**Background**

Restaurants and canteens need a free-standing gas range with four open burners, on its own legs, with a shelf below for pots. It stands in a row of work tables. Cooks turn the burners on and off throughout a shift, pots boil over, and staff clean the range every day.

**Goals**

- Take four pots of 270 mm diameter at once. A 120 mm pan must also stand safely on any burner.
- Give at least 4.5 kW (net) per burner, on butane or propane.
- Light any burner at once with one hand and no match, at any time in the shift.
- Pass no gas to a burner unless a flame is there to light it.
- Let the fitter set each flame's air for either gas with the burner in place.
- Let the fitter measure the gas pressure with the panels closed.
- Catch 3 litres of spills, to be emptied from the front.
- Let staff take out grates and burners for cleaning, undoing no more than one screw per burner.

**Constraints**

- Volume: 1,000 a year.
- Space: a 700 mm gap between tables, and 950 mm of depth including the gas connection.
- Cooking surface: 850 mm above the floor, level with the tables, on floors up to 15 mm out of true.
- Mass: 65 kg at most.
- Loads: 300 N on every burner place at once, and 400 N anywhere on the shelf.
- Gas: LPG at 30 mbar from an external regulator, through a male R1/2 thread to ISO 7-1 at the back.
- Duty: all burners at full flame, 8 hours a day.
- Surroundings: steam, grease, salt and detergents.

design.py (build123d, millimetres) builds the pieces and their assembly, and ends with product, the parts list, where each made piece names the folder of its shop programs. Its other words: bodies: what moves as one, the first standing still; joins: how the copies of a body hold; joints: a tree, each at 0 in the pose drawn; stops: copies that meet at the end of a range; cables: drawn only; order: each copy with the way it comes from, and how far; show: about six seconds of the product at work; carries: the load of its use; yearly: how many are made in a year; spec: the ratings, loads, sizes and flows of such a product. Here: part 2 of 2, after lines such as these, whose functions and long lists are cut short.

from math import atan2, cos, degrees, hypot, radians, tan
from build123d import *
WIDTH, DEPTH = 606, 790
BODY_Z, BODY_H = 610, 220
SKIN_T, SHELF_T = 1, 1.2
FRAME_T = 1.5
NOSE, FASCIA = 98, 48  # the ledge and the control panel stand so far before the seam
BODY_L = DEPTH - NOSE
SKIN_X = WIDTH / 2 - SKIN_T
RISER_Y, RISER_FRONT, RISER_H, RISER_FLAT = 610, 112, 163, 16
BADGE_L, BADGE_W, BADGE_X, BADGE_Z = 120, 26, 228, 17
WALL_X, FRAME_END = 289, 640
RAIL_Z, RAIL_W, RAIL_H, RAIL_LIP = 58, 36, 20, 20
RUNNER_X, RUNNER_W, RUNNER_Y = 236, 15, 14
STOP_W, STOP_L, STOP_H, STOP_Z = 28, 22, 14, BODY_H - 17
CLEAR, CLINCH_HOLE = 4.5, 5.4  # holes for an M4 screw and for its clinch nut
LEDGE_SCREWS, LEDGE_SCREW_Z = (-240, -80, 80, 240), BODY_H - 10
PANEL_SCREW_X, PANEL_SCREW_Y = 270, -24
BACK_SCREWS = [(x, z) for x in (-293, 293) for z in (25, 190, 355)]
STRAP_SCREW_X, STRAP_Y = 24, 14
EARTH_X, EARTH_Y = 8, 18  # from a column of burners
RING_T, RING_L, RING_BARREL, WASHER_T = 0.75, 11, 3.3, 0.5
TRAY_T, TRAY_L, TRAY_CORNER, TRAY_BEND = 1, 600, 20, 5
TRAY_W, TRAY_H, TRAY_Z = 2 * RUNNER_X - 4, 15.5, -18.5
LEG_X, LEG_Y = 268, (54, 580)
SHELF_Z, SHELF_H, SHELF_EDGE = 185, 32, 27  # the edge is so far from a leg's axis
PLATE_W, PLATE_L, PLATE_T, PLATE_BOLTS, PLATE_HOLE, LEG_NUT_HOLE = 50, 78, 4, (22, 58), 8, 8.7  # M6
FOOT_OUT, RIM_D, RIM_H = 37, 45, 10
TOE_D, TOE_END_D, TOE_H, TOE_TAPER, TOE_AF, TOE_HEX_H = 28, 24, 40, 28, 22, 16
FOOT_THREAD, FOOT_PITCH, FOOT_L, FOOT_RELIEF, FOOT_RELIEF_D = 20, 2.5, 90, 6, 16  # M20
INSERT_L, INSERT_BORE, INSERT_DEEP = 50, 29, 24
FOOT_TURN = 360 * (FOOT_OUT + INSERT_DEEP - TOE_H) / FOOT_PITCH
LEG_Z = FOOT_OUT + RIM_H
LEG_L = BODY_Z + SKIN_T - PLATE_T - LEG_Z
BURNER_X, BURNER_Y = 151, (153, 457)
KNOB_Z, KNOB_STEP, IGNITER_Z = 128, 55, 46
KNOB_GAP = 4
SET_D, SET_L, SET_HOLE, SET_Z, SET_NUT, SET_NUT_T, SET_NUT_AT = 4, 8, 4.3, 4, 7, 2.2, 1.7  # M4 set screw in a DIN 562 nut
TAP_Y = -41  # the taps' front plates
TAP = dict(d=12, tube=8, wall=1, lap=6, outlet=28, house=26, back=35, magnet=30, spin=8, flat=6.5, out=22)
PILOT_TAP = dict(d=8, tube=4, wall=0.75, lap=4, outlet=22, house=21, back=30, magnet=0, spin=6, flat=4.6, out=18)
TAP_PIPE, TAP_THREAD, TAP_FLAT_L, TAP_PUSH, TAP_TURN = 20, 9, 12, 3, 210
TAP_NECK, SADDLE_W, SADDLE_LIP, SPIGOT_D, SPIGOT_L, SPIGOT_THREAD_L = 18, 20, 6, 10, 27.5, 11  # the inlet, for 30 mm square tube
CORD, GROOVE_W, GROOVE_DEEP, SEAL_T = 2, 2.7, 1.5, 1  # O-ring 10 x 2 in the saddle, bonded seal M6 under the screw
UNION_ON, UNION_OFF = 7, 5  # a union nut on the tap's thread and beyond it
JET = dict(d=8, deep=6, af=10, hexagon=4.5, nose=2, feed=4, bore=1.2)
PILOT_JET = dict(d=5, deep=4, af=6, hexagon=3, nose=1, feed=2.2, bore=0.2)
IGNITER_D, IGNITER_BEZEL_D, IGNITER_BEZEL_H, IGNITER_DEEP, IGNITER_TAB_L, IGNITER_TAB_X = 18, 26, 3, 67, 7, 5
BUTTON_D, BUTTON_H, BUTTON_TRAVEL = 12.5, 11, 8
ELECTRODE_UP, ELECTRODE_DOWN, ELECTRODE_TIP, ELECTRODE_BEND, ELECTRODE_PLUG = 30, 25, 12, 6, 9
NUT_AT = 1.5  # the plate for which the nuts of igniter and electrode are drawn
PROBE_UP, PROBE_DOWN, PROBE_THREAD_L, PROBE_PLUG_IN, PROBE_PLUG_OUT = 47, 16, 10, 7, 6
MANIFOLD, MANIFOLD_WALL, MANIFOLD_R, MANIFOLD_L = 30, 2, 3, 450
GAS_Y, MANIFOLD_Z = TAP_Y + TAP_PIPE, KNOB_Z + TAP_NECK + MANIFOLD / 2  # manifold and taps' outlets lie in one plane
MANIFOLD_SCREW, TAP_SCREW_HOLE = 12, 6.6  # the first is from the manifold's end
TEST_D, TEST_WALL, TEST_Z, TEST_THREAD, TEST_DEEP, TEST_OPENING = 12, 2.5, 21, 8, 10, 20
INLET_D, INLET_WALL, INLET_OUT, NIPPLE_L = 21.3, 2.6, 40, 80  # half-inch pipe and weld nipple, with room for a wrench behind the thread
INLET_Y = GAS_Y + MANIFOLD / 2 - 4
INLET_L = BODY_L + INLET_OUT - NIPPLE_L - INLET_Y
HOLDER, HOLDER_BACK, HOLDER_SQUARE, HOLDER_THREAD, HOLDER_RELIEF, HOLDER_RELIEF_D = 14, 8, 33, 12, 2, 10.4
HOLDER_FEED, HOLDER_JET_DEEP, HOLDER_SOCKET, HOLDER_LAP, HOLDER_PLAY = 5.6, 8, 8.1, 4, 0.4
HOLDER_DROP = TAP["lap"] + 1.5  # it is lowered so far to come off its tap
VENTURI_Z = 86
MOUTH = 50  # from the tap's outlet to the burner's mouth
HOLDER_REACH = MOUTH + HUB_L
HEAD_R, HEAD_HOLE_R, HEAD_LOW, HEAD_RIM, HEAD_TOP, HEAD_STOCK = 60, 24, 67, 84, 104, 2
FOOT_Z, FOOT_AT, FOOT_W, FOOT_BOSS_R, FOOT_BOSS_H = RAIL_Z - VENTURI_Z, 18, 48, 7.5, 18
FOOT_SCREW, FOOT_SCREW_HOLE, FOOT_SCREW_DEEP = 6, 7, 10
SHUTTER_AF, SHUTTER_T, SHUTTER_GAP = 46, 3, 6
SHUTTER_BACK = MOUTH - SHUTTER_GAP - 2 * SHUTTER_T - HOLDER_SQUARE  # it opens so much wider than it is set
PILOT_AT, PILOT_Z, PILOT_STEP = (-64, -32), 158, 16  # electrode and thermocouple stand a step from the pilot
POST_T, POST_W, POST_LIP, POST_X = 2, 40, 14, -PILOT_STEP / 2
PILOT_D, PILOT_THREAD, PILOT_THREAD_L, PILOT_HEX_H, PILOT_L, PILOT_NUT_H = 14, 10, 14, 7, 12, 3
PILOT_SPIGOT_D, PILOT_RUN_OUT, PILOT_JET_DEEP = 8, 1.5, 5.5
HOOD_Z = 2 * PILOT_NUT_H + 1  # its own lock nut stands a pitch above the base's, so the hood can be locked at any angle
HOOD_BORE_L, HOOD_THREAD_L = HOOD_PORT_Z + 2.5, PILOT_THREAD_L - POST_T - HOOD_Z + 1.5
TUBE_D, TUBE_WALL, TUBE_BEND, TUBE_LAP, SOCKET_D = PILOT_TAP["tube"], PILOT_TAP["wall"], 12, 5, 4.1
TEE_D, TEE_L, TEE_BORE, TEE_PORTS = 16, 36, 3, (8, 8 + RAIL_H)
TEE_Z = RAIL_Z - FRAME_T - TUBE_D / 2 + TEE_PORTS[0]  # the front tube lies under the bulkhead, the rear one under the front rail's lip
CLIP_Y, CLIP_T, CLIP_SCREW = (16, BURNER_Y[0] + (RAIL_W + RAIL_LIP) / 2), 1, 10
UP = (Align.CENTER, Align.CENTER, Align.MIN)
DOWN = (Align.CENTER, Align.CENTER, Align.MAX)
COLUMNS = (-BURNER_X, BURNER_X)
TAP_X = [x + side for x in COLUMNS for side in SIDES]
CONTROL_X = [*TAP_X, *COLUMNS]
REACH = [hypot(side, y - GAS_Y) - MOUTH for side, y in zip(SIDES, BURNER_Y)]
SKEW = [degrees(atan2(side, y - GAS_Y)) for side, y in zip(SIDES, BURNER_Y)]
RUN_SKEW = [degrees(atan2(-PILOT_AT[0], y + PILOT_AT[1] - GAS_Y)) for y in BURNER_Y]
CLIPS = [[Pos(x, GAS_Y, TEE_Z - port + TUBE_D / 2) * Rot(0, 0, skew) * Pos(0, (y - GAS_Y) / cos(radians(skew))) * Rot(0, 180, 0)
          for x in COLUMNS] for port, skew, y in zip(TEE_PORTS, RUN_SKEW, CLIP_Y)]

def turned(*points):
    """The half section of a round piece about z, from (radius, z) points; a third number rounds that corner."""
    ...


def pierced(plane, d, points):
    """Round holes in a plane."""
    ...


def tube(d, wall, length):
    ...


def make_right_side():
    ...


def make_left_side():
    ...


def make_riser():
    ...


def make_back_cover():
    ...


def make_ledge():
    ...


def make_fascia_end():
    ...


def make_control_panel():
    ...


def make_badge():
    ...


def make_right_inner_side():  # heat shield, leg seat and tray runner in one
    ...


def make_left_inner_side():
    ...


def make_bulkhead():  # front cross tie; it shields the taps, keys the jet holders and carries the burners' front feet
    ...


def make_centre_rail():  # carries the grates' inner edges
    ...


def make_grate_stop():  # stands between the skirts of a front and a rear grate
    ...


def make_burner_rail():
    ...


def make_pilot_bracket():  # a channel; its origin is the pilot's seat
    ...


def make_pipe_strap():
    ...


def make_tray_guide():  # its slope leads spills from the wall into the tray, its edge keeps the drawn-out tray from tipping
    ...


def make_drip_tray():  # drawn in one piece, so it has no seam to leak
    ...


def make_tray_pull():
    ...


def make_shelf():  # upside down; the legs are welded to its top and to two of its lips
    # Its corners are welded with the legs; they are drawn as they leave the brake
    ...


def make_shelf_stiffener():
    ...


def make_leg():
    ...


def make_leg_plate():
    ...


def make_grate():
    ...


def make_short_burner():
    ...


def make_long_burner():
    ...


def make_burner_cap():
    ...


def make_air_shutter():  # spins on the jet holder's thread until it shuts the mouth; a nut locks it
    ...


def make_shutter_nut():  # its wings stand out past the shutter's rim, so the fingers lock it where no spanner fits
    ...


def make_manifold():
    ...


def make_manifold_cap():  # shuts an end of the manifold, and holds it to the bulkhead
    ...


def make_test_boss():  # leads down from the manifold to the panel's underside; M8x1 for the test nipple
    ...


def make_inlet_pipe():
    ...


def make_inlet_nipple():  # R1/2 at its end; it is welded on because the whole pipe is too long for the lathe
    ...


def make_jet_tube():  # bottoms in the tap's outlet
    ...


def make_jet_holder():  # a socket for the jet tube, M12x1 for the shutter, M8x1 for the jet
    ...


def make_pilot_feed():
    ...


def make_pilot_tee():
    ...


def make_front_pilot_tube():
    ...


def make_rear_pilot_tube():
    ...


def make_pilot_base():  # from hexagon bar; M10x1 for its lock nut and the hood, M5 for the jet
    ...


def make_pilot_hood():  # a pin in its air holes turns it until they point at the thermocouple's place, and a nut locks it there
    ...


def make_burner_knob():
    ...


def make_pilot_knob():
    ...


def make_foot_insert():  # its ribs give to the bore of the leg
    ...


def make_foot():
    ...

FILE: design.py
def make_tap_body(tap):  # its saddle straddles the manifold, and a screw through that draws its spigot up; the outlet is at +x
    r, way, spigot, top, end = tap["d"] / 2, tap["tube"] / 2 - tap["wall"], SPIGOT_D / 2, TAP_NECK + SPIGOT_L, -tap["outlet"]
    pipes = Location((0, 0, -TAP_PIPE), (0, -90, 0))
    with BuildPart() as inlet:
        with BuildSketch(Plane.XZ):  # saddle
            with Locations((0, TAP_NECK - 4)):
                Rectangle(MANIFOLD + 4.2, 4 + SADDLE_LIP, align=(Align.CENTER, Align.MIN))
            with Locations((0, TAP_NECK)):
                Rectangle(MANIFOLD + 0.2, SADDLE_LIP, align=(Align.CENTER, Align.MIN), mode=Mode.SUBTRACT)
        extrude(amount=SADDLE_W / 2, both=True)
        Cylinder(r + 2, TAP_NECK, align=UP)
        with Locations((0, 0, TAP_NECK)):
            Cylinder(spigot + GROOVE_W, GROOVE_DEEP, align=DOWN, mode=Mode.SUBTRACT)
        revolve(turned((0, end), (r, end), (r, end + TAP_THREAD), (r + 1.5, end + TAP_THREAD), (r + 1.5, 0), (spigot, 0), (spigot, top), (0, top)))
    with BuildPart() as gas_way:
        revolve(turned((0, end), (tap["tube"] / 2, end), (tap["tube"] / 2, end + tap["lap"]), (way, end + tap["lap"]), (way, TAP_NECK + 12),
                       (0, TAP_NECK + 12)))
        extrude(pierced(Plane.XZ, 5, [(0, TAP_NECK + 8)]), SPIGOT_D, both=True)
        with Locations((0, 0, top)):  # M6
            Cylinder(3, SPIGOT_THREAD_L, align=DOWN)
    with BuildPart() as body:
        Cylinder(tap["house"] / 2, tap["back"], align=DOWN)
        fillet(body.edges().group_by(Axis.Z)[0], 2)
        with Locations(pipes):
            add(inlet.part)
            add(gas_way.part, mode=Mode.SUBTRACT)
        with Locations((0, 0, -4)):  # the plug's seat
            Cylinder(tap["spin"] / 2 + 2.05, TAP_PIPE + tap["tube"] / 2 - 2, align=DOWN, mode=Mode.SUBTRACT)
        Cylinder(tap["spin"] / 2 + 0.1, 5, align=DOWN, mode=Mode.SUBTRACT)
        if tap["magnet"]:  # it shuts the gas when the thermocouple in its M8x1 socket cools
            with Locations((0, 0, -tap["back"])):
                Cylinder(10, tap["magnet"] - PROBE_PLUG_IN, align=DOWN)
                Cylinder(6.5, tap["magnet"], align=DOWN)
            with Locations((0, 0, -tap["back"] - tap["magnet"])):
                Cylinder(4, PROBE_PLUG_IN, align=UP, mode=Mode.SUBTRACT)
    return body.part

def make_tap_plug(tap):
    with BuildPart() as plug:
        with Locations((0, 0, -4)):
            Cylinder(tap["spin"] / 2 + 2, TAP_PIPE + tap["tube"] / 2 - 2, align=DOWN)
            Cylinder(tap["spin"] / 2 + 0.05, 4.5 + TAP_PUSH, align=DOWN, mode=Mode.SUBTRACT)
        with Locations(Location((0, 0, -TAP_PIPE), (90, 0, 0))):  # the gas way, across the pipes when shut
            Cylinder(tap["tube"] / 4, 2 * tap["spin"], mode=Mode.SUBTRACT)
    return plug.part


def make_tap_spindle(tap):
    with BuildPart() as spindle:
        with Locations((0, 0, -8)):
            Cylinder(tap["spin"] / 2, tap["out"] + 8, align=UP)
        chamfer(spindle.edges().group_by(Axis.Z)[-1], 0.5)
        with Locations((0, tap["flat"] - tap["spin"] / 2, tap["out"])):
            Box(tap["spin"], tap["spin"], 2 * TAP_FLAT_L, align=(Align.CENTER, Align.MIN, Align.CENTER), mode=Mode.SUBTRACT)
    return spindle.part


def make_jet(d, deep, af, hexagon, nose, feed, bore):
    top = hexagon + nose
    neck = top - max(0.8, 1.5 * bore)
    with BuildPart() as jet:
        Cylinder(d / 2, deep, align=DOWN)
        chamfer(jet.edges().group_by(Axis.Z)[0], 0.4)
        with BuildSketch():
            RegularPolygon(af / 2, 6, major_radius=False)
        extrude(amount=hexagon)
        with Locations((0, 0, hexagon)):
            Cone(0.45 * af, 0.3 * af, nose, align=UP)
        revolve(turned((0, -deep), (feed / 2, -deep), (feed / 2, neck - (feed - bore) / 2), (bore / 2, neck), (bore / 2, top), (0, top)),
                mode=Mode.SUBTRACT)
    return jet.part


def make_igniter_body():
    with BuildPart() as body:
        Cylinder(IGNITER_BEZEL_D / 2, IGNITER_BEZEL_H, align=UP)
        chamfer(body.edges().group_by(Axis.Z)[-1], 1)
        Cylinder(IGNITER_D / 2, 18, align=DOWN)
        Cylinder(IGNITER_D / 2 - 1.2, IGNITER_DEEP - 6, align=DOWN)
        Cylinder(IGNITER_D / 2 - 2.2, IGNITER_DEEP, align=DOWN)
        with Locations((IGNITER_TAB_X / 2, 0, -IGNITER_DEEP)):  # keeps the spark from jumping across
            Box(1.2, IGNITER_D - 6, IGNITER_TAB_L + 2, align=DOWN)
        with Locations((0, 0, IGNITER_BEZEL_H)):
            Cylinder(BUTTON_D / 2 + 0.2, BUTTON_TRAVEL + 3, align=DOWN, mode=Mode.SUBTRACT)
    return body.part


def make_igniter_button():
    with BuildPart() as button:
        with Locations((0, 0, IGNITER_BEZEL_H - 2.5)):
            Cylinder(BUTTON_D / 2, BUTTON_H + 2.5, align=UP)
        fillet(button.edges().group_by(Axis.Z)[-1], 1.2)
    return button.part


def make_igniter_tabs():
    with BuildPart() as tabs:
        with Locations((0, 0, -IGNITER_DEEP)):
            Cylinder(1.2, IGNITER_TAB_L, align=DOWN)  # high voltage
            with Locations((IGNITER_TAB_X, 0)):
                Box(0.8, 2.8, IGNITER_TAB_L, align=DOWN)  # earth
    return tabs.part


def make_panel_nut(d, af, h):
    with BuildPart() as nut:
        with BuildSketch(Plane.XY.offset(-NUT_AT)):
            RegularPolygon(af / 2, 6, major_radius=False)
            Circle(d / 2 + 0.02, mode=Mode.SUBTRACT)
        extrude(amount=-h)
    return nut.part


def make_electrode_ceramic():
    with BuildPart() as ceramic:
        with BuildSketch(Plane.XY.offset(-ELECTRODE_DOWN)):
            Circle(2.5)
            Circle(0.75, mode=Mode.SUBTRACT)
        extrude(amount=ELECTRODE_UP + ELECTRODE_DOWN)
    return ceramic.part


def make_electrode_wire():
    top = ELECTRODE_UP + ELECTRODE_TIP - 0.75
    with BuildPart() as wire:
        with BuildLine():
            FilletPolyline((0, 0, -ELECTRODE_DOWN), (0, 0, top), (-ELECTRODE_BEND, 0, top), radius=1.8)
        with BuildSketch(Plane.XY.offset(-ELECTRODE_DOWN)):
            Circle(0.75)
        sweep()
        with Locations((0, 0, -ELECTRODE_DOWN)):
            Cylinder(1.2, ELECTRODE_PLUG, align=DOWN)
    return wire.part


def make_electrode_bush():
    with BuildPart() as bush:
        with BuildSketch():
            RegularPolygon(6, 6, major_radius=False)
        extrude(amount=4)
        Cylinder(4, 10, align=DOWN)
        chamfer(bush.edges().group_by(Axis.Z)[0], 0.5)
        with Locations((0, 0, 4)):  # rolled on the ceramic
            Cylinder(3.2, 1, align=UP)
        Cylinder(2.5, 40, mode=Mode.SUBTRACT)
    return bush.part


def make_union_nut(tap, af):  # its origin is the end of the tap's thread; nut and olive are drawn as one
    with BuildPart() as nut:
        with BuildSketch(Plane.XY.offset(-UNION_OFF)):
            RegularPolygon(af / 2, 6, major_radius=False)
            Circle(tap["tube"] / 2, mode=Mode.SUBTRACT)
        extrude(amount=UNION_OFF + UNION_ON)
        Cylinder(tap["d"] / 2, UNION_ON, align=UP, mode=Mode.SUBTRACT)
    return nut.part


def make_thin_nut(d, af, h):
    with BuildPart() as nut:
        with BuildSketch():
            RegularPolygon(af / 2, 6, major_radius=False)
            Circle(d / 2, mode=Mode.SUBTRACT)
        extrude(amount=h)
    return nut.part


def make_thermocouple():  # its origin is on the collar, under the bracket
    with BuildPart() as probe:
        revolve(turned((0, -PROBE_DOWN), (2, -PROBE_DOWN), (2, 0), (4, 0), (4, PROBE_THREAD_L), (3, PROBE_THREAD_L), (3, PROBE_UP - 16),
                       (1.5, PROBE_UP - 12), (1.5, PROBE_UP, 1), (0, PROBE_UP)))
        with BuildSketch():
            RegularPolygon(5, 6, major_radius=False)
        extrude(amount=-4)
    return probe.part


def make_thermocouple_plug():
    with BuildPart() as plug:
        with BuildSketch(Plane.XY.offset(1)):
            RegularPolygon(4.5, 6, major_radius=False)
        extrude(amount=PROBE_PLUG_OUT - 1)
        with Locations((0, 0, 1)):
            Cylinder(4, PROBE_PLUG_IN + 1, align=DOWN)
    return plug.part


def make_test_nipple():  # the screw that shuts it is drawn as one with it
    with BuildPart() as nipple:
        with BuildSketch():
            RegularPolygon(5, 6, major_radius=False)
        extrude(amount=5)
        revolve(turned((0, -7), (TEST_THREAD / 2, -7), (TEST_THREAD / 2, 12), (4.5, 14), (4, 19), (2.5, 19), (2.5, 16), (0, 16)))
    return nipple.part


def make_o_ring():
    with BuildPart() as ring:
        Torus((SPIGOT_D + CORD) / 2, CORD / 2)
    return ring.part


def make_tube_clip():  # its origin is on the sheet, under the tube
    r = TUBE_D / 2
    with BuildPart() as clip:
        with BuildSketch(Plane.XZ):
            SlotOverall(2 * (TUBE_D + CLIP_T), TUBE_D + 2 * CLIP_T, rotation=90)
            Rectangle(CLIP_SCREW + 6, CLIP_T, align=(Align.MIN, Align.MIN))
            SlotOverall(2 * TUBE_D, TUBE_D, rotation=90, mode=Mode.SUBTRACT)
            Polygon((-2 * r, CLIP_T), (-2 * r, -3 * r), (2 * r, -3 * r), (2 * r, 0), (0, 0), (0, CLIP_T), align=None, mode=Mode.SUBTRACT)
        extrude(amount=5, both=True)
        extrude(pierced(Plane.XY, CLEAR, [(CLIP_SCREW, 0)]), CLIP_T, mode=Mode.SUBTRACT)
    return clip.part


def make_pan_screw():  # M4x6
    with BuildPart() as screw:
        revolve(turned((0, -6), (1.5, -6), (2, -5.5), (2, 0), (4, 0), (4, 1.5), (2.5, 3.1), (0, 3.1)))
        with BuildSketch(Plane.XY.offset(3.1)):  # cross recess
            Rectangle(4, 1)
            Rectangle(1, 4)
        extrude(amount=-2, mode=Mode.SUBTRACT)
    return screw.part


def make_clinch_nut(d, hole, across, h):
    with BuildPart() as nut:
        revolve(turned((d / 2, -0.9), (hole / 2, -0.9), (hole / 2, 0), (across / 2, 0), (across / 2, h), (d / 2, h)))
    return nut.part


def make_earth_ring():
    with BuildPart() as ring:
        with BuildSketch():
            Circle(4)
            Rectangle(6.8, 2.8, align=(Align.MIN, Align.CENTER))
            Circle(2.15, mode=Mode.SUBTRACT)
        extrude(amount=RING_T)
        with Locations(Pos(RING_L, 0, RING_BARREL / 2) * Rot(0, -90, 0)):
            add(tube(RING_BARREL, RING_T, 4.8))
    return ring.part


def make_set_screw():
    with BuildPart() as screw:
        Cylinder(SET_D / 2, SET_L, align=DOWN)
        chamfer(screw.edges().group_by(Axis.Z)[0], 0.45)
        with BuildSketch():
            RegularPolygon(1, 6, major_radius=False)
        extrude(amount=-2.5, mode=Mode.SUBTRACT)
    return screw.part


def make_square_nut():
    with BuildPart() as nut:
        Box(SET_NUT, SET_NUT, SET_NUT_T, align=UP)
        Cylinder(SET_D / 2, SET_NUT_T, align=UP, mode=Mode.SUBTRACT)
    return nut.part


def make_hex_bolt(d, length, af, head):
    with BuildPart() as bolt:
        with BuildSketch():
            RegularPolygon(af / 2, 6, major_radius=False)
        extrude(amount=head)
        Cylinder(d / 2, length, align=DOWN)
        chamfer(bolt.edges().group_by(Axis.Z)[0], 0.6)
    return bolt.part


def make_flange_bolt(length):  # M6, DIN 6921
    with BuildPart() as bolt:
        add(make_hex_bolt(6, length, 10, 6.6))
        revolve(turned((0, 0), (7.1, 0), (7.1, 1.1), (4.9, 2), (0, 2)))
    return bolt.part


# ---------------------------------------------------------------- places

def at(x=0, y=0, z=0):
    """A place in the body."""
    return Pos(x, y, BODY_Z + z)


FORWARD, BACKWARD, FLIP = Rot(90, 0, 0), Rot(-90, 0, 0), Rot(180, 0, 0)  # where a piece's z points
INLET_UP = FORWARD * Rot(0, 0, -90)
LEGS = [(x, y) for x in (-LEG_X, LEG_X) for y in LEG_Y]
MIDDLE = sum(LEG_Y) / 2
HEADS = [at(x, y, VENTURI_Z) * Rot(0, 0, skew) for x in COLUMNS for y, skew in zip(BURNER_Y, SKEW)]
HOLDERS = [head * Pos(0, -reach - MOUTH) for head, reach in zip(HEADS, 2 * REACH)]

SHUTTERS = [holder * Pos(0, MOUTH - SHUTTER_GAP) * FORWARD for holder in HOLDERS]
LEG_BOLTS = [at(x, y) * place for x, y in LEGS for place in GridLocations(*PLATE_BOLTS, 2, 2)]
TAPS = [at(x, TAP_Y, KNOB_Z) * INLET_UP for x in TAP_X]
PILOT_TAPS = [at(x, TAP_Y, KNOB_Z) * INLET_UP for x in COLUMNS]
KNOB_SEAT = Pos(0, 0, TAP_Y + FASCIA + KNOB_GAP)
SETS = [place * KNOB_SEAT * Pos(tap["spin"] / 2, 0, SET_Z) * Rot(0, 90, 0)  # where the set screws bear on the spindles
        for tap, places in ((TAP, TAPS), (PILOT_TAP, PILOT_TAPS)) for place in places]

UNIONS, PILOT_UNIONS = [[place * Pos(tap["outlet"], 0, -TAP_PIPE) * Rot(0, -90, 0) for place in places]
                        for tap, places in ((TAP, TAPS), (PILOT_TAP, PILOT_TAPS))]
MAGNETS = [place * Pos(0, 0, -TAP["back"] - TAP["magnet"]) * FLIP for place in TAPS]
IGNITERS = [at(x, -FASCIA, IGNITER_Z) * FORWARD for x in TAP_X]
PILOTS = [at(x + PILOT_AT[0], y + PILOT_AT[1], PILOT_Z) for x in COLUMNS for y in BURNER_Y]
ELECTRODES = [pilot * Pos(0, -PILOT_STEP) * Rot(0, 0, -90) for pilot in PILOTS]
PROBES = [pilot * Pos(-PILOT_STEP, 0, -POST_T) * Rot(0, 0, 90) for pilot in PILOTS]
TEES = [at(x, GAS_Y, TEE_Z) for x in COLUMNS]
STRAP = at(0, RISER_Y + STRAP_Y, MANIFOLD_Z + INLET_D / 2)
EARTHS = [at(x + EARTH_X, EARTH_Y, RAIL_Z - FRAME_T) * FLIP * Rot(0, 0, -90) for x in COLUMNS]
HANDS = ("Left", "Right")
# Screws in clinch nuts: what for, the head's seat, the thickness down to the nut, and the sheet that has the nut
FIXINGS = [
    *[("manifold", at(way * (MANIFOLD_L / 2 + MANIFOLD_SCREW), -MANIFOLD_WALL, MANIFOLD_Z) * FORWARD, MANIFOLD_WALL + FRAME_T, "Bulkhead")
      for way in (-1, 1)],
    *[("earth", place * Pos(0, 0, RING_T + WASHER_T), RING_T + WASHER_T + FRAME_T, "Bulkhead") for place in EARTHS],
    *[("clip", at() * clip * Pos(CLIP_SCREW, 0, CLIP_T), CLIP_T + FRAME_T, sheet)
      for row, sheet in zip(CLIPS, ("Bulkhead", "Burner rail")) for clip in row],
    *[("strap", STRAP * Pos(x, 0, -SKIN_T) * FLIP, 2 * SKIN_T, "Riser") for x in (-STRAP_SCREW_X, STRAP_SCREW_X)],
    *[("ledge", at(x, FRAME_T, LEDGE_SCREW_Z) * BACKWARD, FRAME_T + SKIN_T, "Ledge") for x in LEDGE_SCREWS],
    *[("panel", at(way * PANEL_SCREW_X, PANEL_SCREW_Y) * FLIP, SKIN_T + FRAME_T, f"{HANDS[way > 0]} inner side") for way in (-1, 1)],
    *[("back", at(x, BODY_L, z) * BACKWARD, 2 * SKIN_T, f"{HANDS[x > 0]} side") for x, z in BACK_SCREWS],
]

if __name__ == "__main__":
    fascia_end, burner_rail, pilot_bracket = make_fascia_end(), make_burner_rail(), make_pilot_bracket()
    tray_guide, grate_stop, jet_tube = make_tray_guide(), make_grate_stop(), make_jet_tube()
    leg, leg_plate, foot_insert, foot = make_leg(), make_leg_plate(), make_foot_insert(), make_foot()
    grate, cap, shutter = make_grate(), make_burner_cap(), make_air_shutter()
    short_burner, long_burner = make_short_burner(), make_long_burner()
    manifold_cap, holder = make_manifold_cap(), make_jet_holder()
    feed, tee, front_tube, rear_tube = make_pilot_feed(), make_pilot_tee(), make_front_pilot_tube(), make_rear_pilot_tube()
    pilot_base, hood, burner_knob, pilot_knob = make_pilot_base(), make_pilot_hood(), make_burner_knob(), make_pilot_knob()
    tap_body, tap_plug, tap_spindle = make_tap_body(TAP), make_tap_plug(TAP), make_tap_spindle(TAP)
    pilot_body, pilot_plug, pilot_spindle = make_tap_body(PILOT_TAP), make_tap_plug(PILOT_TAP), make_tap_spindle(PILOT_TAP)
    jet, pilot_jet = make_jet(**JET), make_jet(**PILOT_JET)
    union_nut, pilot_union_nut = make_union_nut(TAP, 14), make_union_nut(PILOT_TAP, 10)
    igniter, button, tabs = make_igniter_body(), make_igniter_button(), make_igniter_tabs()
    ceramic, wire, bush = make_electrode_ceramic(), make_electrode_wire(), make_electrode_bush()
    igniter_nut, electrode_nut = make_panel_nut(IGNITER_D, 22, 4), make_panel_nut(8, 12, 3)
    probe, probe_plug, probe_nut = make_thermocouple(), make_thermocouple_plug(), make_thin_nut(8, 10, 3)
    shutter_nut, pilot_nut = make_shutter_nut(), make_thin_nut(PILOT_THREAD, 14, PILOT_NUT_H)
    set_screw, square_nut, pan_screw = make_set_screw(), make_square_nut(), make_pan_screw()
    clinch_nut, leg_nut = make_clinch_nut(4, CLINCH_HOLE, 7.9, 2), make_clinch_nut(6, LEG_NUT_HOLE, 11, 4)
    earth_ring, washer, clip = make_earth_ring(), tube(9, 2.35, WASHER_T), make_tube_clip()
    o_ring, bonded_seal = make_o_ring(), tube(11, 2.15, SEAL_T)
    leg_bolt, tap_screw, burner_screw = make_flange_bolt(10), make_flange_bolt(12), make_hex_bolt(FOOT_SCREW, 10, 10, 4)

    assembly = Compound(children=[
        at(-WIDTH / 2) * make_left_side(),  # Left side-1
        at(WIDTH / 2) * make_right_side(),  # Right side-1
        at() * make_left_inner_side(),  # Left inner side-1
        at() * make_right_inner_side(),  # Right inner side-1
        at() * make_bulkhead(),  # Bulkhead-1
        at(0, FRAME_T, BODY_H) * make_centre_rail(),  # Centre rail-1
        *[at(0, RISER_Y / 2, STOP_Z) * Rot(0, 0, turn) * Pos(WALL_X, 0) * grate_stop for turn in (180, 0)],  # Grate stop
        *[at(0, y, RAIL_Z) * burner_rail for y in BURNER_Y],  # Burner rail
        *[place * pilot_bracket for place in PILOTS],  # Pilot bracket
        at(0, RISER_Y, BODY_H) * make_riser(),  # Riser-1
        at(0, BODY_L) * make_back_cover(),  # Back cover-1
        at() * make_ledge(),  # Ledge-1
        at(0, -FASCIA) * make_control_panel(),  # Control panel-1
        *[at(way * (SKIN_X + SKIN_T / 2)) * fascia_end for way in (-1, 1)],  # Fascia end
        at(BADGE_X, -FASCIA, BADGE_Z) * FORWARD * make_badge(),  # Badge-1
        at(0, RUNNER_Y + TRAY_L / 2, TRAY_Z) * make_drip_tray(),  # Drip tray-1
        at(0, RUNNER_Y, TRAY_Z) * make_tray_pull(),  # Tray pull-1
        *[at(0, RUNNER_Y + TRAY_L / 2) * Rot(0, 0, turn) * tray_guide for turn in (180, 0)],  # Tray guide
        Pos(0, MIDDLE, SHELF_Z) * FLIP * make_shelf(),  # Shelf-1
        Pos(0, MIDDLE, SHELF_Z - SHELF_T) * make_shelf_stiffener(),  # Shelf stiffener-1
        *[Pos(x, y, LEG_Z) * leg for x, y in LEGS],  # Leg
        *[Pos(x, y, LEG_Z + LEG_L) * leg_plate for x, y in LEGS],  # Leg plate
        *[Pos(x, y, FOOT_OUT) * foot_insert for x, y in LEGS],  # Foot insert
        *[Pos(x, y) * foot for x, y in LEGS],  # Foot
        *[at(x, y, BODY_H) * grate for x in COLUMNS for y in BURNER_Y],  # Grate
        *[place * short_burner for place in HEADS[::2]],  # Short burner
        *[place * long_burner for place in HEADS[1::2]],  # Long burner
        *[place * Pos(0, 0, HEAD_TOP) * cap for place in HEADS],  # Burner cap
        *[place * shutter for place in SHUTTERS],  # Air shutter
        *[place * Pos(0, 0, SHUTTER_T) * shutter_nut for place in SHUTTERS],  # Shutter nut
        at(0, GAS_Y, MANIFOLD_Z) * make_manifold(),  # Manifold-1
        *[at(way * MANIFOLD_L / 2, GAS_Y, MANIFOLD_Z) * Rot(0, 90 - way * 90, 0) * manifold_cap for way in (-1, 1)],  # Manifold cap
        at(0, GAS_Y, TEST_Z) * make_test_boss(),  # Test boss-1
        at(0, GAS_Y, TEST_Z) * FLIP * make_test_nipple(),  # Test nipple-1
        at(0, INLET_Y, MANIFOLD_Z) * BACKWARD * make_inlet_pipe(),  # Inlet pipe-1
        at(0, INLET_Y + INLET_L, MANIFOLD_Z) * BACKWARD * make_inlet_nipple(),  # Inlet nipple-1
        STRAP * make_pipe_strap(),  # Pipe strap-1
        *[place * tap_body for place in TAPS],  # Burner tap
        *[place * tap_plug for place in TAPS],  # Burner tap plug
        *[place * tap_spindle for place in TAPS],  # Burner tap spindle
        *[place * KNOB_SEAT * burner_knob for place in TAPS],  # Burner knob
        *[place * pilot_body for place in PILOT_TAPS],  # Pilot tap
        *[place * pilot_plug for place in PILOT_TAPS],  # Pilot tap plug
        *[place * pilot_spindle for place in PILOT_TAPS],  # Pilot tap spindle
        *[place * KNOB_SEAT * pilot_knob for place in PILOT_TAPS],  # Pilot knob
        *[place * Pos(0, 0, SET_L) * set_screw for place in SETS],  # Set screw
        *[place * Pos(0, 0, SET_NUT_AT) * square_nut for place in SETS],  # Knob nut
        *[place * holder for place in HOLDERS],  # Jet holder
        *[place * Pos(0, 0, HOLDER / 2 - HOLDER_LAP) * jet_tube for place in HOLDERS],  # Jet tube
        *[place * Pos(0, HOLDER_REACH) * BACKWARD * jet for place in HOLDERS],  # Burner jet
        *[place * union_nut for place in UNIONS],  # Union nut
        *[place * pilot_union_nut for place in PILOT_UNIONS],  # Pilot union nut
        *[place * Pos(0, 0, -TUBE_LAP) * feed for place in TEES],  # Pilot feed
        *[place * tee for place in TEES],  # Pilot tee
        *[place * Pos(0, 0, -TEE_PORTS[0]) * Rot(0, 0, RUN_SKEW[0]) * front_tube for place in TEES],  # Front pilot tube
        *[place * Pos(0, 0, -TEE_PORTS[1]) * Rot(0, 0, RUN_SKEW[1]) * rear_tube for place in TEES],  # Rear pilot tube
        *[place * Pos(0, 0, -POST_T) * pilot_base for place in PILOTS],  # Pilot base
        *[place * Pos(0, 0, PILOT_THREAD_L - POST_T) * pilot_jet for place in PILOTS],  # Pilot jet
        *[place * Pos(0, 0, z) * pilot_nut for z in (0, HOOD_Z - PILOT_NUT_H) for place in PILOTS],  # Pilot nut
        *[place * Pos(0, 0, HOOD_Z) * hood for place in PILOTS],  # Pilot hood
        *[at() * place * clip for row in CLIPS for place in row],  # Tube clip
        *[place * probe for place in PROBES],  # Thermocouple
        *[place * Pos(0, 0, POST_T) * probe_nut for place in PROBES],  # Thermocouple nut
        *[place * probe_plug for place in MAGNETS],  # Thermocouple plug
        *[place * ceramic for place in ELECTRODES],  # Electrode ceramic
        *[place * wire for place in ELECTRODES],  # Electrode wire
        *[place * bush for place in ELECTRODES],  # Electrode bush
        *[place * Pos(0, 0, NUT_AT - POST_T) * electrode_nut for place in ELECTRODES],  # Electrode nut
        *[place * igniter for place in IGNITERS],  # Igniter
        *[place * button for place in IGNITERS],  # Igniter button
        *[place * tabs for place in IGNITERS],  # Igniter tabs
        *[place * Pos(0, 0, NUT_AT - SKIN_T) * igniter_nut for place in IGNITERS],  # Igniter nut
        *[place * Pos(0, 0, SKIN_T - PLATE_T) * FLIP * leg_bolt for place in LEG_BOLTS],  # Leg bolt
        *[place * Pos(0, 0, SKIN_T + FRAME_T) * leg_nut for place in LEG_BOLTS],  # Leg nut
        *[place * Pos(0, 0, FOOT_Z - FRAME_T) * FLIP * burner_screw for place in HEADS],  # Burner screw
        *[at(x, GAS_Y, KNOB_Z + TAP_NECK - GROOVE_DEEP / 2) * o_ring for x in CONTROL_X],  # Tap O-ring
        *[at(x, GAS_Y, MANIFOLD_Z + MANIFOLD / 2) * bonded_seal for x in CONTROL_X],  # Tap seal
        *[at(x, GAS_Y, MANIFOLD_Z + MANIFOLD / 2 + SEAL_T) * tap_screw for x in CONTROL_X],  # Tap screw
        *[place * earth_ring for place in EARTHS],  # Earth ring
        *[place * Pos(0, 0, RING_T) * washer for place in EARTHS],  # Earth washer
        *[place * pan_screw for _, place, _, _ in FIXINGS],  # Body screw
        *[place * Pos(0, 0, -thick) * FLIP * clinch_nut for _, place, thick, _ in FIXINGS],  # Clinch nut
    ])


# ---------------------------------------------------------------- product

def copies(name, count):
    return [f"{name}-{i}" for i in range(1, count + 1)]


def point(place, x=0, y=0, z=0):
    return [round(v, 4) for v in (place * Pos(x, y, z)).position]


def thread(male, d, pitch, start, end):
    return {"male": male, "d": d, "pitch": pitch, "from": start, "to": end}


def made(material, finish, *threads):
    return {"material": material, "finish": finish, **({"threads": list(threads)} if threads else {})}


def bought(name, material, finish, grams, *threads):
    return {"bought": name, "grams": grams, **made(material, finish, *threads)}


def tap_unit(name, title, tap, grams):
    top, end, back = TAP_NECK + SPIGOT_L, tap["outlet"], tap["back"] + tap["magnet"]
    threads = [thread(True, tap["d"], 1, [end, 0, -TAP_PIPE], [end - TAP_THREAD, 0, -TAP_PIPE]),
               thread(False, 6, 1, [-top, 0, -TAP_PIPE], [SPIGOT_THREAD_L - top, 0, -TAP_PIPE])]
    if tap["magnet"]:
        threads.append(thread(False, 8, 1, [0, 0, -back], [0, 0, PROBE_PLUG_IN - back]))
    return {name: bought(title, "aluminium", "aluminium", grams[0], *threads),
            f"{name} plug": bought(title, "brass", "brass", grams[1]),
            f"{name} spindle": bought(title, "steel", "zinc steel", grams[2])}


def put(names, way=None, travel=None, **more):
    return {"put": [names] if isinstance(names, str) else names, **({"from": way, "travel": travel} if way else {}), **more}


def group(name, *steps):
    return {"group": name, "steps": list(steps)}


def with_nuts(sheet):
    """A sheet gets its clinch nuts on the press, before it is welded."""
    return group(sheet.lower(), put(f"{sheet}-1"), *[put(f"Clinch nut-{i}", point(Rot(place.orientation), z=-1), 6)
                                                     for i, (_, place, _, owner) in enumerate(FIXINGS, 1) if owner == sheet])


def screws(*uses):
    return [f"Body screw-{i}" for i, (use, *_) in enumerate(FIXINGS, 1) if use in uses]


SKIN = made("stainless steel 304", "stainless steel")
FRAME = made("stainless steel 430", "stainless steel")
ENAMELLED = made("cast iron", "#1e1e1e paint")  # the finish is black vitreous enamel
STEEL = made("mild steel S235", "dark grey paint")
MADE = {
    **dict.fromkeys(("Left side", "Right side", "Riser", "Ledge", "Control panel", "Fascia end", "Shelf", "Shelf stiffener", "Leg",
                     "Leg plate", "Drip tray", "Tray pull", "Jet tube", "Pilot feed", "Front pilot tube", "Rear pilot tube"), SKIN),
    **dict.fromkeys(("Left inner side", "Right inner side", "Bulkhead", "Centre rail", "Burner rail", "Pilot bracket", "Back cover",
                     "Grate stop", "Pipe strap", "Tray guide"), FRAME),
    **dict.fromkeys(("Grate", "Short burner", "Long burner", "Burner cap"), ENAMELLED),
    **dict.fromkeys(("Manifold", "Manifold cap", "Test boss", "Inlet pipe", "Inlet nipple"), STEEL),
    **dict.fromkeys(("Burner knob", "Pilot knob"), made("bakelite", "black plastic")),
    "Badge": made("aluminium 5052-H32", "black paint"),
    "Air shutter": made("stainless steel 430", "stainless steel", thread(False, HOLDER_THREAD, 1, [0, 0, 0], [0, 0, SHUTTER_T])),
    "Jet holder": made("brass C360", "brass", thread(True, HOLDER_THREAD, 1, [0, HOLDER_SQUARE + HOLDER_RELIEF, 0], [0, HOLDER_REACH, 0])),
    "Pilot tee": made("brass C360", "brass"),
    "Pilot base": made("brass C360", "brass", thread(True, PILOT_THREAD, 1, [0, 0, PILOT_RUN_OUT], [0, 0, PILOT_THREAD_L])),
    "Pilot hood": made("brass C360", "brass", thread(False, PILOT_THREAD, 1, [0, 0, 0], [0, 0, HOOD_THREAD_L])),
    "Shutter nut": made("stainless steel 430", "stainless steel", thread(False, HOLDER_THREAD, 1, [0, 0, 0], [0, 0, SHUTTER_T])),
}

IGNITER = "piezo igniter M18x1.5, push button, one outlet"
ELECTRODE = "spark electrode M8x1, ceramic 5 x 55"
THERMOCOUPLE = "gas thermocouple M8x1, copper lead, union M8x1"

BULLET = "adjustable bullet foot for 40 mm round tube, nylon clad in stainless steel, M20, 2 kN"
STAINLESS = {"material": "stainless steel 304", "finish": "stainless steel"}
HARDENED = {"material": "stainless steel 420", "finish": "stainless steel"}  # harder than the sheet that it clinches into
BOUGHT = {
    **tap_unit("Burner tap", "saddle gas tap for 30 mm square tube, flame failure, outlet M12x1, spindle 8, 8 kW", TAP, (95, 16, 11)),
    **tap_unit("Pilot tap", "saddle gas tap for 30 mm square tube, outlet M8x1, spindle 6, 3 kW", PILOT_TAP, (50, 8, 5)),
    "Tap O-ring": {"bought": "ORING 10x2", "material": "rubber FKM"},  # gas grade; the manifold may pass nitrile's 100 degrees
    "Tap seal": bought("bonded seal M6, 6.7 x 11 x 1, gas-grade FKM", "zinc steel", "zinc steel", 0.3),  # ring and lip as one
    "Thermocouple": bought(THERMOCOUPLE, "stainless steel 304", "stainless steel", 14, thread(True, 8, 1, [0, 0, 0], [0, 0, PROBE_THREAD_L])),
    "Thermocouple nut": bought(THERMOCOUPLE, "brass", "brass", 1, thread(False, 8, 1, [0, 0, 0], [0, 0, 3])),
    "Thermocouple plug": bought("thermocouple union M8x1, on the lead", "brass", "brass", 5, thread(True, 8, 1, [0, 0, 1], [0, 0, -PROBE_PLUG_IN])),
    "Foot insert": bought(BULLET, "PA6-GF30", "stainless steel", 50, thread(False, FOOT_THREAD, FOOT_PITCH, [0, 0, INSERT_DEEP], [0, 0, INSERT_L])),
    "Foot": bought(BULLET, "PA6-GF30", "stainless steel", 55, thread(True, FOOT_THREAD, FOOT_PITCH, [0, 0, TOE_H + FOOT_RELIEF], [0, 0, FOOT_L])),
    "Burner jet": bought("gas jet M8x1, 1.20 mm", "brass", "brass", 5, thread(True, 8, 1, [0, 0, -JET["deep"]], [0, 0, 0])),
    "Pilot jet": bought("gas jet M5, 0.20 mm", "brass", "brass", 1.3, thread(True, 5, 0.8, [0, 0, -PILOT_JET["deep"]], [0, 0, 0])),
    "Knob nut": bought("square nut DIN562 M4", "zinc steel", "zinc steel", 0.6, thread(False, SET_D, 0.7, [0, 0, 0], [0, 0, SET_NUT_T])),
    **{name: bought(f"union nut M{tap['d']}x1 with olive for {tap['tube']} mm tube", "brass", "brass", grams,
                    thread(False, tap["d"], 1, [0, 0, 0], [0, 0, UNION_ON]))
       for name, tap, grams in (("Union nut", TAP, 8), ("Pilot union nut", PILOT_TAP, 5))},
    "Pilot nut": bought(f"thin panel nut M{PILOT_THREAD}x1, hexagon 14, {PILOT_NUT_H} thick, brass", "brass", "nickel", 2.5,
                        thread(False, PILOT_THREAD, 1, [0, 0, 0], [0, 0, PILOT_NUT_H])),
    "Test nipple": bought("gas pressure test nipple M8x1, 9 mm nose, with sealing screw", "brass", "brass", 11,
                          {**thread(True, TEST_THREAD, 1, [0, 0, 0], [0, 0, -7]), "taper": "1:16"}),  # set in thread sealant
    "Tube clip": bought("one-hole tube clip DIN 72571, 4 mm, stainless", "stainless steel 304", "stainless steel", 1.8),
    "Igniter": bought(IGNITER, "glass-filled pa6", "black plastic", 18.7, thread(True, IGNITER_D, 1.5, [0, 0, 0], [0, 0, -18])),
    "Igniter button": bought(IGNITER, "pa6", "red plastic", 1.6),
    "Igniter tabs": bought(IGNITER, "brass", "brass", 0.5),
    "Igniter nut": bought(IGNITER, "zinc steel", "zinc steel", 5.1, thread(False, IGNITER_D, 1.5, [0, 0, -NUT_AT], [0, 0, -NUT_AT - 4])),
    "Electrode ceramic": bought(ELECTRODE, "alumina ceramic", "white glazed ceramic", 3.6),
    "Electrode wire": bought(ELECTRODE, "heat-resisting steel FeCrAl", "stainless steel", 1.5),
    "Electrode bush": bought(ELECTRODE, "zinc steel", "zinc steel", 5.7, thread(True, 8, 1, [0, 0, 0], [0, 0, -10])),
    "Electrode nut": bought(ELECTRODE, "zinc steel", "zinc steel", 1.7, thread(False, 8, 1, [0, 0, -NUT_AT], [0, 0, -NUT_AT - 3])),
    **{name: bought(f"hex flange bolt M6 x {length}, stainless A2, DIN 6921", "stainless steel 304", "stainless steel", 7,
                    thread(True, 6, 1, [0, 0, -2], [0, 0, -length])) for name, length in (("Leg bolt", 10), ("Tap screw", 12))},
    "Leg nut": {"bought": "CLINCH M6", **HARDENED},
    "Burner screw": {"bought": "ISO4017 M6x10", **STAINLESS},
    "Set screw": {"bought": "ISO4026 M4x8"},
    "Body screw": {"bought": "ISO7045 M4x6", **STAINLESS},
    "Clinch nut": {"bought": "CLINCH M4", **HARDENED},
    "Earth ring": bought("crimp ring terminal M4, bare, 0.5-1.5 mm2", "copper, tinned", "tin", 0.56),
    "Earth washer": {"bought": "DIN137 M4", **STAINLESS},
}

BURNERS = ["Short burner-1", "Long burner-1", "Short burner-2", "Long burner-2"]
TUBES = ["Front pilot tube-1", "Rear pilot tube-1", "Front pilot tube-2", "Rear pilot tube-2"]
FOUR = range(1, 5)
CONTROLS = [("Burner", i, x) for i, x in enumerate(TAP_X, 1)] + [("Pilot", i, x) for i, x in enumerate(COLUMNS, 1)]
ABOVE, BELOW, FRONT, BEHIND, LEFT, RIGHT = [0, 0, 1], [0, 0, -1], [0, -1, 0], [0, 1, 0], [-1, 0, 0], [1, 0, 0]
HEAT = [(copies("Burner cap", 4), 400), (BURNERS, 250), (copies("Burner rail", 2), 120),  # estimates, at full flame
        (copies("Burner jet", 4), 90), *[(copies(f"Burner tap{part}", 4), 70) for part in ("", " plug", " spindle")]]
AIM = [point(Rot(0, 0, skew), y=1) for skew in 2 * SKEW]

joins = [
    # TIG and spot welds of the body, the fascia, the tray, the stand and the manifold
    *[[f"{hand} inner side-1", other, "weld"] for hand in HANDS
      for other in ("Bulkhead-1", "Burner rail-1", "Burner rail-2", "Riser-1", f"{hand} side-1")],
    *[[f"{hand} side-1", "Riser-1", "weld"] for hand in HANDS],
    *[["Centre rail-1", other, "weld"] for other in ("Bulkhead-1", "Riser-1")],
    *[[f"Pilot bracket-{i}", f"Burner rail-{2 - i % 2}", "weld"] for i in FOUR],
    *[[end, other, "weld"] for end in copies("Fascia end", 2) for other in ("Ledge-1", "Control panel-1")],
    ["Ledge-1", "Control panel-1", "weld"],
    *[[f"{name}-{i}", f"{hand} inner side-1", "weld"] for i, hand in enumerate(HANDS, 1) for name in ("Tray guide", "Grate stop")],
    ["Tray pull-1", "Drip tray-1", "weld"],
    ["Shelf stiffener-1", "Shelf-1", "weld"],
    *[[f"Leg-{i}", other, "weld"] for i in FOUR for other in ("Shelf-1", f"Leg plate-{i}")],
    *[[name, "Manifold-1", "weld"] for name in ["Inlet pipe-1", "Test boss-1", *copies("Manifold cap", 2)]],
    ["Inlet nipple-1", "Inlet pipe-1", "weld"],
    # silver-brazed with a torch
    *[[f"Jet tube-{i}", f"Jet holder-{i}", "solder"] for i in FOUR],
    *[[f"Pilot feed-{i}", f"Pilot tee-{i}", "solder"] for i in (1, 2)],
    *[[tube, other, "solder"] for i, tube in enumerate(TUBES) for other in (f"Pilot tee-{i // 2 + 1}", f"Pilot base-{i + 1}")],
    *[[f"Union nut-{i}", f"Jet tube-{i}", "crimp"] for i in FOUR],
    *[[f"Pilot union nut-{i}", f"Pilot feed-{i}", "crimp"] for i in (1, 2)],
    *[[f"Tube clip-{i}", tube, "clamp"] for i, tube in enumerate(TUBES[::2] + TUBES[1::2], 1)],
    *[[name, f"{HANDS[i >= 8]} inner side-1", "press"] for i, name in enumerate(copies("Leg nut", 16))],
    *[[f"Clinch nut-{i}", f"{sheet}-1", "press"] for i, (*_, sheet) in enumerate(FIXINGS, 1)],
    *[[f"Foot insert-{i}", f"Leg-{i}", "press"] for i in FOUR],
    ["Badge-1", "Control panel-1", "glue"],
    # lifted out for cleaning
    *[[f"Grate-{i}", other, "rests"] for i in FOUR for other in ("Centre rail-1", f"{HANDS[i > 2]} side-1")],
    *[[f"Burner cap-{i}", name, "rests"] for i, name in enumerate(BURNERS, 1)],
]

bodies = {"frame": [], "tray": ["Drip tray-1", "Tray pull-1"]}
joints = [{"name": "tray", "type": "slide", "on": "frame", "moves": "tray", "at": point(at(0, RUNNER_Y, TRAY_Z)), "axis": FRONT,
           "range": [0, TRAY_L], "comes_out": True}]
for number, (kind, i, x) in enumerate(CONTROLS, 1):
    name, place = f"{kind.lower()} {i}", point(at(x, TAP_Y, KNOB_Z))
    bodies[f"{name} plug"] = [f"{kind} tap plug-{i}"]
    bodies[f"{name} knob"] = [f"{kind} tap spindle-{i}", f"{kind} knob-{i}", f"Set screw-{number}", f"Knob nut-{number}"]
    joints += [{"name": f"{name} turn", "type": "hinge", "on": "frame", "moves": f"{name} plug", "at": place, "axis": FRONT,
                "range": [0, TAP_TURN], "after": {f"{name} push": TAP_PUSH}, "holds_by": [f"{kind} tap plug-{i}", f"{kind} tap-{i}"]},
               {"name": f"{name} push", "type": "slide", "on": f"{name} plug", "moves": f"{name} knob", "at": place, "axis": BEHIND,
                "range": [0, TAP_PUSH]}]
for i, place in enumerate(IGNITERS, 1):
    bodies[f"button {i}"] = [f"Igniter button-{i}"]
    joints.append({"name": f"spark {i}", "type": "slide", "on": "frame", "moves": f"button {i}", "at": point(place, z=IGNITER_BEZEL_H),
                   "axis": BEHIND, "range": [0, BUTTON_TRAVEL]})
# A foot screws 21 in. It also screws 9 out, raising the range, and then right off; the floor ends the listed range
for i, (x, y) in enumerate(LEGS, 1):
    bodies[f"foot {i}"] = [f"Foot-{i}"]
    joints.append({"name": f"level {i}", "type": "screw", "on": "frame", "moves": f"foot {i}", "at": [x, y, FOOT_OUT + INSERT_DEEP],
                   "axis": ABOVE, "pitch": FOOT_PITCH, "range": [0, FOOT_TURN]})
for i, (place, aim) in enumerate(zip(SHUTTERS, AIM), 1):  # the shutter opens wider once its nut is run back
    bodies[f"shutter {i}"], bodies[f"shutter nut {i}"] = [f"Air shutter-{i}"], [f"Shutter nut-{i}"]
    screw = {"type": "screw", "on": "frame", "at": point(place), "axis": aim, "pitch": 1}
    joints += [{"name": f"air lock {i}", "moves": f"shutter nut {i}", "range": [-360 * SHUTTER_BACK, 0], **screw},
               {"name": f"air {i}", "moves": f"shutter {i}", "range": [-360 * SHUTTER_BACK, 360 * SHUTTER_GAP], **screw,
                "after": {f"air lock {i}": -360 * SHUTTER_BACK}, "holds_by": [f"Shutter nut-{i}", f"Air shutter-{i}"]}]

# The leads hang free, 10 or more off the metal. Their push-on sockets are left undrawn
cables = []
for i, (igniter_place, electrode_place) in enumerate(zip(IGNITERS, ELECTRODES)):
    end, terminal = -IGNITER_DEEP - IGNITER_TAB_L, point(electrode_place, z=-ELECTRODE_DOWN - ELECTRODE_PLUG)
    x = COLUMNS[i // 2]
    sag = ["frame", point(at(x + 30, BURNER_Y[0], 24) if i % 2 else at(x - 64, 62, 36)), BEHIND]
    cables += [{"d": 3, "finish": "white silicone", "through": [["frame", point(igniter_place, z=end), BEHIND], sag, ["frame", terminal, ABOVE]]},
               {"d": 2, "finish": "green silicone", "through": [["frame", point(igniter_place, IGNITER_TAB_X, 0, end), BEHIND],
                                                                 ["frame", point(EARTHS[i // 2], RING_L, 0, RING_BARREL / 2), FRONT]]}]
# Each thermocouple's copper lead keeps its shape; the rear one lies on the front rail and passes under its burner
for i, (magnet, place) in enumerate(zip(MAGNETS, PROBES)):
    x, y = COLUMNS[i // 2], BURNER_Y[i % 2]
    bends = [(at(x + 85, BURNER_Y[0], RAIL_Z + 1.5), BEHIND), (at(x, 300, 50), [-1, 1, 0])] if i % 2 else []
    bends.append((at(x - 82, y - 70, 95), BEHIND))
    cables.append({"d": 2.5, "finish": "copper", "through": [["frame", point(magnet, z=PROBE_PLUG_OUT), BEHIND],
                                                              *[["frame", point(bend), way] for bend, way in bends],
                                                              ["frame", point(place, z=-PROBE_DOWN), ABOVE]]})

order = [
    *[with_nuts(sheet) for sheet in ("Left inner side", "Right inner side", "Bulkhead", "Burner rail", "Riser", "Left side", "Right side")],
    *[group(f"wall {i}", put(f"@{hand.lower()} inner side"), put(copies("Leg nut", 16)[8 * i - 8:8 * i], ABOVE, 10),
            put([f"Tray guide-{i}", f"Grate stop-{i}"], way, 90)) for i, (hand, way) in enumerate(zip(HANDS, (RIGHT, LEFT)), 1)],
    put("@wall 1"),
    put("@bulkhead", RIGHT, 30),
    group("front rail", put("@burner rail"), put(["Pilot bracket-1", "Pilot bracket-3"], FRONT, 30)),
    group("rear rail", put("Burner rail-2"), put(["Pilot bracket-2", "Pilot bracket-4"], FRONT, 30)),
    put("@front rail", RIGHT, 30), put("@rear rail", RIGHT, 30),
    put("@wall 2", RIGHT, 90),
    put("Centre rail-1", ABOVE, 40),
    put("@riser", BEHIND, 60),
    put("@left side", LEFT, 40), put("@right side", RIGHT, 40),
    *[group(f"leg {i}", put(f"Leg-{i}"), put(f"Leg plate-{i}", ABOVE, 20)) for i in FOUR],
    group("stand", put("Shelf-1"), put("Shelf stiffener-1", BELOW, 50), *[put(f"@leg {i}", ABOVE, 160) for i in FOUR],
          *[put([f"Foot insert-{i}", f"Foot-{i}"], BELOW, 70) for i in FOUR]),
    put("@stand", BELOW, 50),
    put(copies("Leg bolt", 16), BELOW, 60),
    *[group(f"tap {number}", put([f"{kind} tap{part}-{i}" for part in ("", " plug", " spindle")]), put(f"Tap O-ring-{number}", ABOVE, 35))
      for number, (kind, i, _) in enumerate(CONTROLS, 1)],
    group("gas train", put("Manifold-1"), put("Manifold cap-1", LEFT, 20), put("Manifold cap-2", RIGHT, 20), put("Inlet pipe-1", BEHIND, 20),
          put("Inlet nipple-1", BEHIND, 20), put("Test boss-1", BELOW, 20), put("Test nipple-1", BELOW, 20),
          *[put(f"@tap {number}", BELOW, 40) for number in range(1, 7)],
          put(copies("Tap seal", 6), ABOVE, 10), put(copies("Tap screw", 6), ABOVE, 20)),
    put("@gas train", FRONT, 760),
    put(screws("manifold"), FRONT, 20),
    put("Pipe strap-1", BELOW, 40), put(screws("strap"), BELOW, 20),
    # each jet holder goes through its slot and up into its tap; the slot holds it while the union is tightened
    *[group(f"jet {i}", put(f"Jet holder-{i}"), put(f"Jet tube-{i}", ABOVE, 10), put(f"Union nut-{i}", ABOVE, 20)) for i in FOUR],
    *[put(f"@jet {i}", path=[[0, 0, -HOLDER_DROP], [-60 * v for v in aim]]) for i, aim in enumerate(AIM, 1)],
    *[put(f"{name}-{i}", aim, 30) for i, aim in enumerate(AIM, 1) for name in ("Shutter nut", "Air shutter", "Burner jet")],
    *[group(f"pilot line {i + 1}", put(f"Pilot tee-{i + 1}"), put(f"Pilot feed-{i + 1}", ABOVE, 20),
            *[put(TUBES[2 * i + row], point(Rot(0, 0, RUN_SKEW[row]), y=1), 20) for row in (0, 1)],
            put([f"Pilot base-{2 * i + 1}", f"Pilot base-{2 * i + 2}"], ABOVE, 20), put(f"Pilot union nut-{i + 1}", ABOVE, 20)) for i in (0, 1)],
    *[put(f"@pilot line {i}", path=[[0, 0, -135], [12, 0, 0], [0, 0, -100]]) for i in (1, 2)],
    put(copies("Pilot nut", 4), ABOVE, 20),
    put(copies("Tube clip", 4), BELOW, 90), put(screws("clip"), BELOW, 90),
    put(copies("Pilot jet", 4), ABOVE, 20),
    put(copies("Pilot nut", 8)[4:], ABOVE, 50), put(copies("Pilot hood", 4), ABOVE, 50),  # aimed and locked while a spanner still has room
    put(copies("Thermocouple", 4), path=[[0, 0, -55], [0, -40, 0], [0, 0, 200]]), put(copies("Thermocouple nut", 4), ABOVE, 60),
    put(copies("Thermocouple plug", 4), BEHIND, 20),
    *[put([f"Electrode {part}-{i}" for part in ("ceramic", "wire", "bush")], ABOVE, 50) for i in FOUR],
    put(copies("Electrode nut", 4), path=[[0, 0, -40], [0, -30, 0], [0, 0, 150]]),
    put(copies("Earth ring", 2), BELOW, 90), put(copies("Earth washer", 2), BELOW, 90), put(screws("earth"), BELOW, 90),
    with_nuts("Ledge"),
    group("fascia", put("Control panel-1"), put("@ledge", ABOVE, 30), put("Fascia end-1", LEFT, 20), put("Fascia end-2", RIGHT, 20),
          *[put([f"Igniter{part}-{i}" for part in ("", " button", " tabs")], FRONT, 90) for i in FOUR],
          put(copies("Igniter nut", 4), BEHIND, 90), put("Badge-1", FRONT, 10)),
    put("@fascia", FRONT, 110),
    put(screws("ledge"), path=[[0, 30, 0], [0, 0, 80]]), put(screws("panel"), BELOW, 20),
    *[group(f"knob {number}", put(f"{kind} knob-{i}"), put(f"Knob nut-{number}", BEHIND, 15))
      for number, (kind, i, _) in enumerate(CONTROLS, 1)],
    *[put(f"@knob {number}", FRONT, 30) for number in range(1, 7)], put(copies("Set screw", 6), BELOW, 35),
    put("Back cover-1", BEHIND, 40), put(screws("back"), BEHIND, 20),
    put(BURNERS[1::2], path=[point(Rot(0, 0, SKEW[1]), y=15), [0, 0, 200]]),
    put(BURNERS[::2], path=[point(Rot(0, 0, SKEW[0]), y=15), point(Rot(0, 0, SKEW[0]), x=-15), [0, 0, 200]]),
    put(copies("Burner screw", 4), BELOW, 90),
    put(copies("Burner cap", 4), ABOVE, 60),
    put(copies("Grate", 4), ABOVE, 60),
    group("tray", put("Drip tray-1"), put("Tray pull-1", FRONT, 20)),
    put("@tray", FRONT, TRAY_L + 120),
]

product = {
    "name": "Four-burner gas range on a stand",
    "yearly": 1000,
    "pieces": {**{name: {"folder": name.lower().replace(" ", "_"), **entry} for name, entry in MADE.items()}, **BOUGHT},
    "bodies": bodies,
    "joins": joins,
    "joints": joints,
    "stops": [{"joint": "tray", "at": 0, "between": ["Tray pull-1", "Right inner side-1"]},
              *[{"joint": f"level {i}", "at": FOOT_TURN, "between": [f"Foot-{i}", f"Foot insert-{i}"]} for i in FOUR],
              *[{"joint": f"air {i}", "at": 360 * SHUTTER_GAP, "between": [f"Air shutter-{i}", name]} for i, name in enumerate(BURNERS, 1)]],
    "cables": cables,
    "order": order,
    "show": [
        {"move": {f"pilot {i} push": TAP_PUSH for i in (1, 2)}, "seconds": 0.3},
        {"move": {f"pilot {i} turn": 90 for i in (1, 2)}, "seconds": 0.7},
        {"move": {**{f"pilot {i} push": 0 for i in (1, 2)}, **{f"spark {i}": BUTTON_TRAVEL for i in FOUR}}, "seconds": 0.5},
        {"move": {**{f"spark {i}": 0 for i in FOUR}, **{f"burner {i} push": TAP_PUSH for i in FOUR}}, "seconds": 0.5},
        {"move": {f"burner {i} turn": 90 for i in FOUR}, "seconds": 1},
        {"move": {**{f"burner {i} push": 0 for i in FOUR}, "burner 1 turn": TAP_TURN, "burner 3 turn": TAP_TURN}, "seconds": 1},
        {"move": {"tray": 320}, "seconds": 1.2},
        {"move": {"tray": 0}, "seconds": 1},
    ],
    "carries": [*[{"on": [name], "newtons": 300} for name in copies("Grate", 4)], {"on": ["Shelf-1"], "newtons": 400}],
    "spec": {"size": [WIDTH, DEPTH + INLET_OUT, BODY_Z + BODY_H + RISER_H], "grams": 48000, "mates": [["Inlet nipple-1", "R1/2"]],
             "hot": {name: degrees_c for names, degrees_c in HEAT for name in names},
             "flows": [{"of": "gas", "bar": 0.03, "in": point(at(0, RISER_Y - 10, MANIFOLD_Z)),
                        "out": point(HOLDERS[0], y=HOLDER_SQUARE),
                        "open": {"burner 1 turn": 90}, "shut": {"burner 1 turn": 0}}]},
}
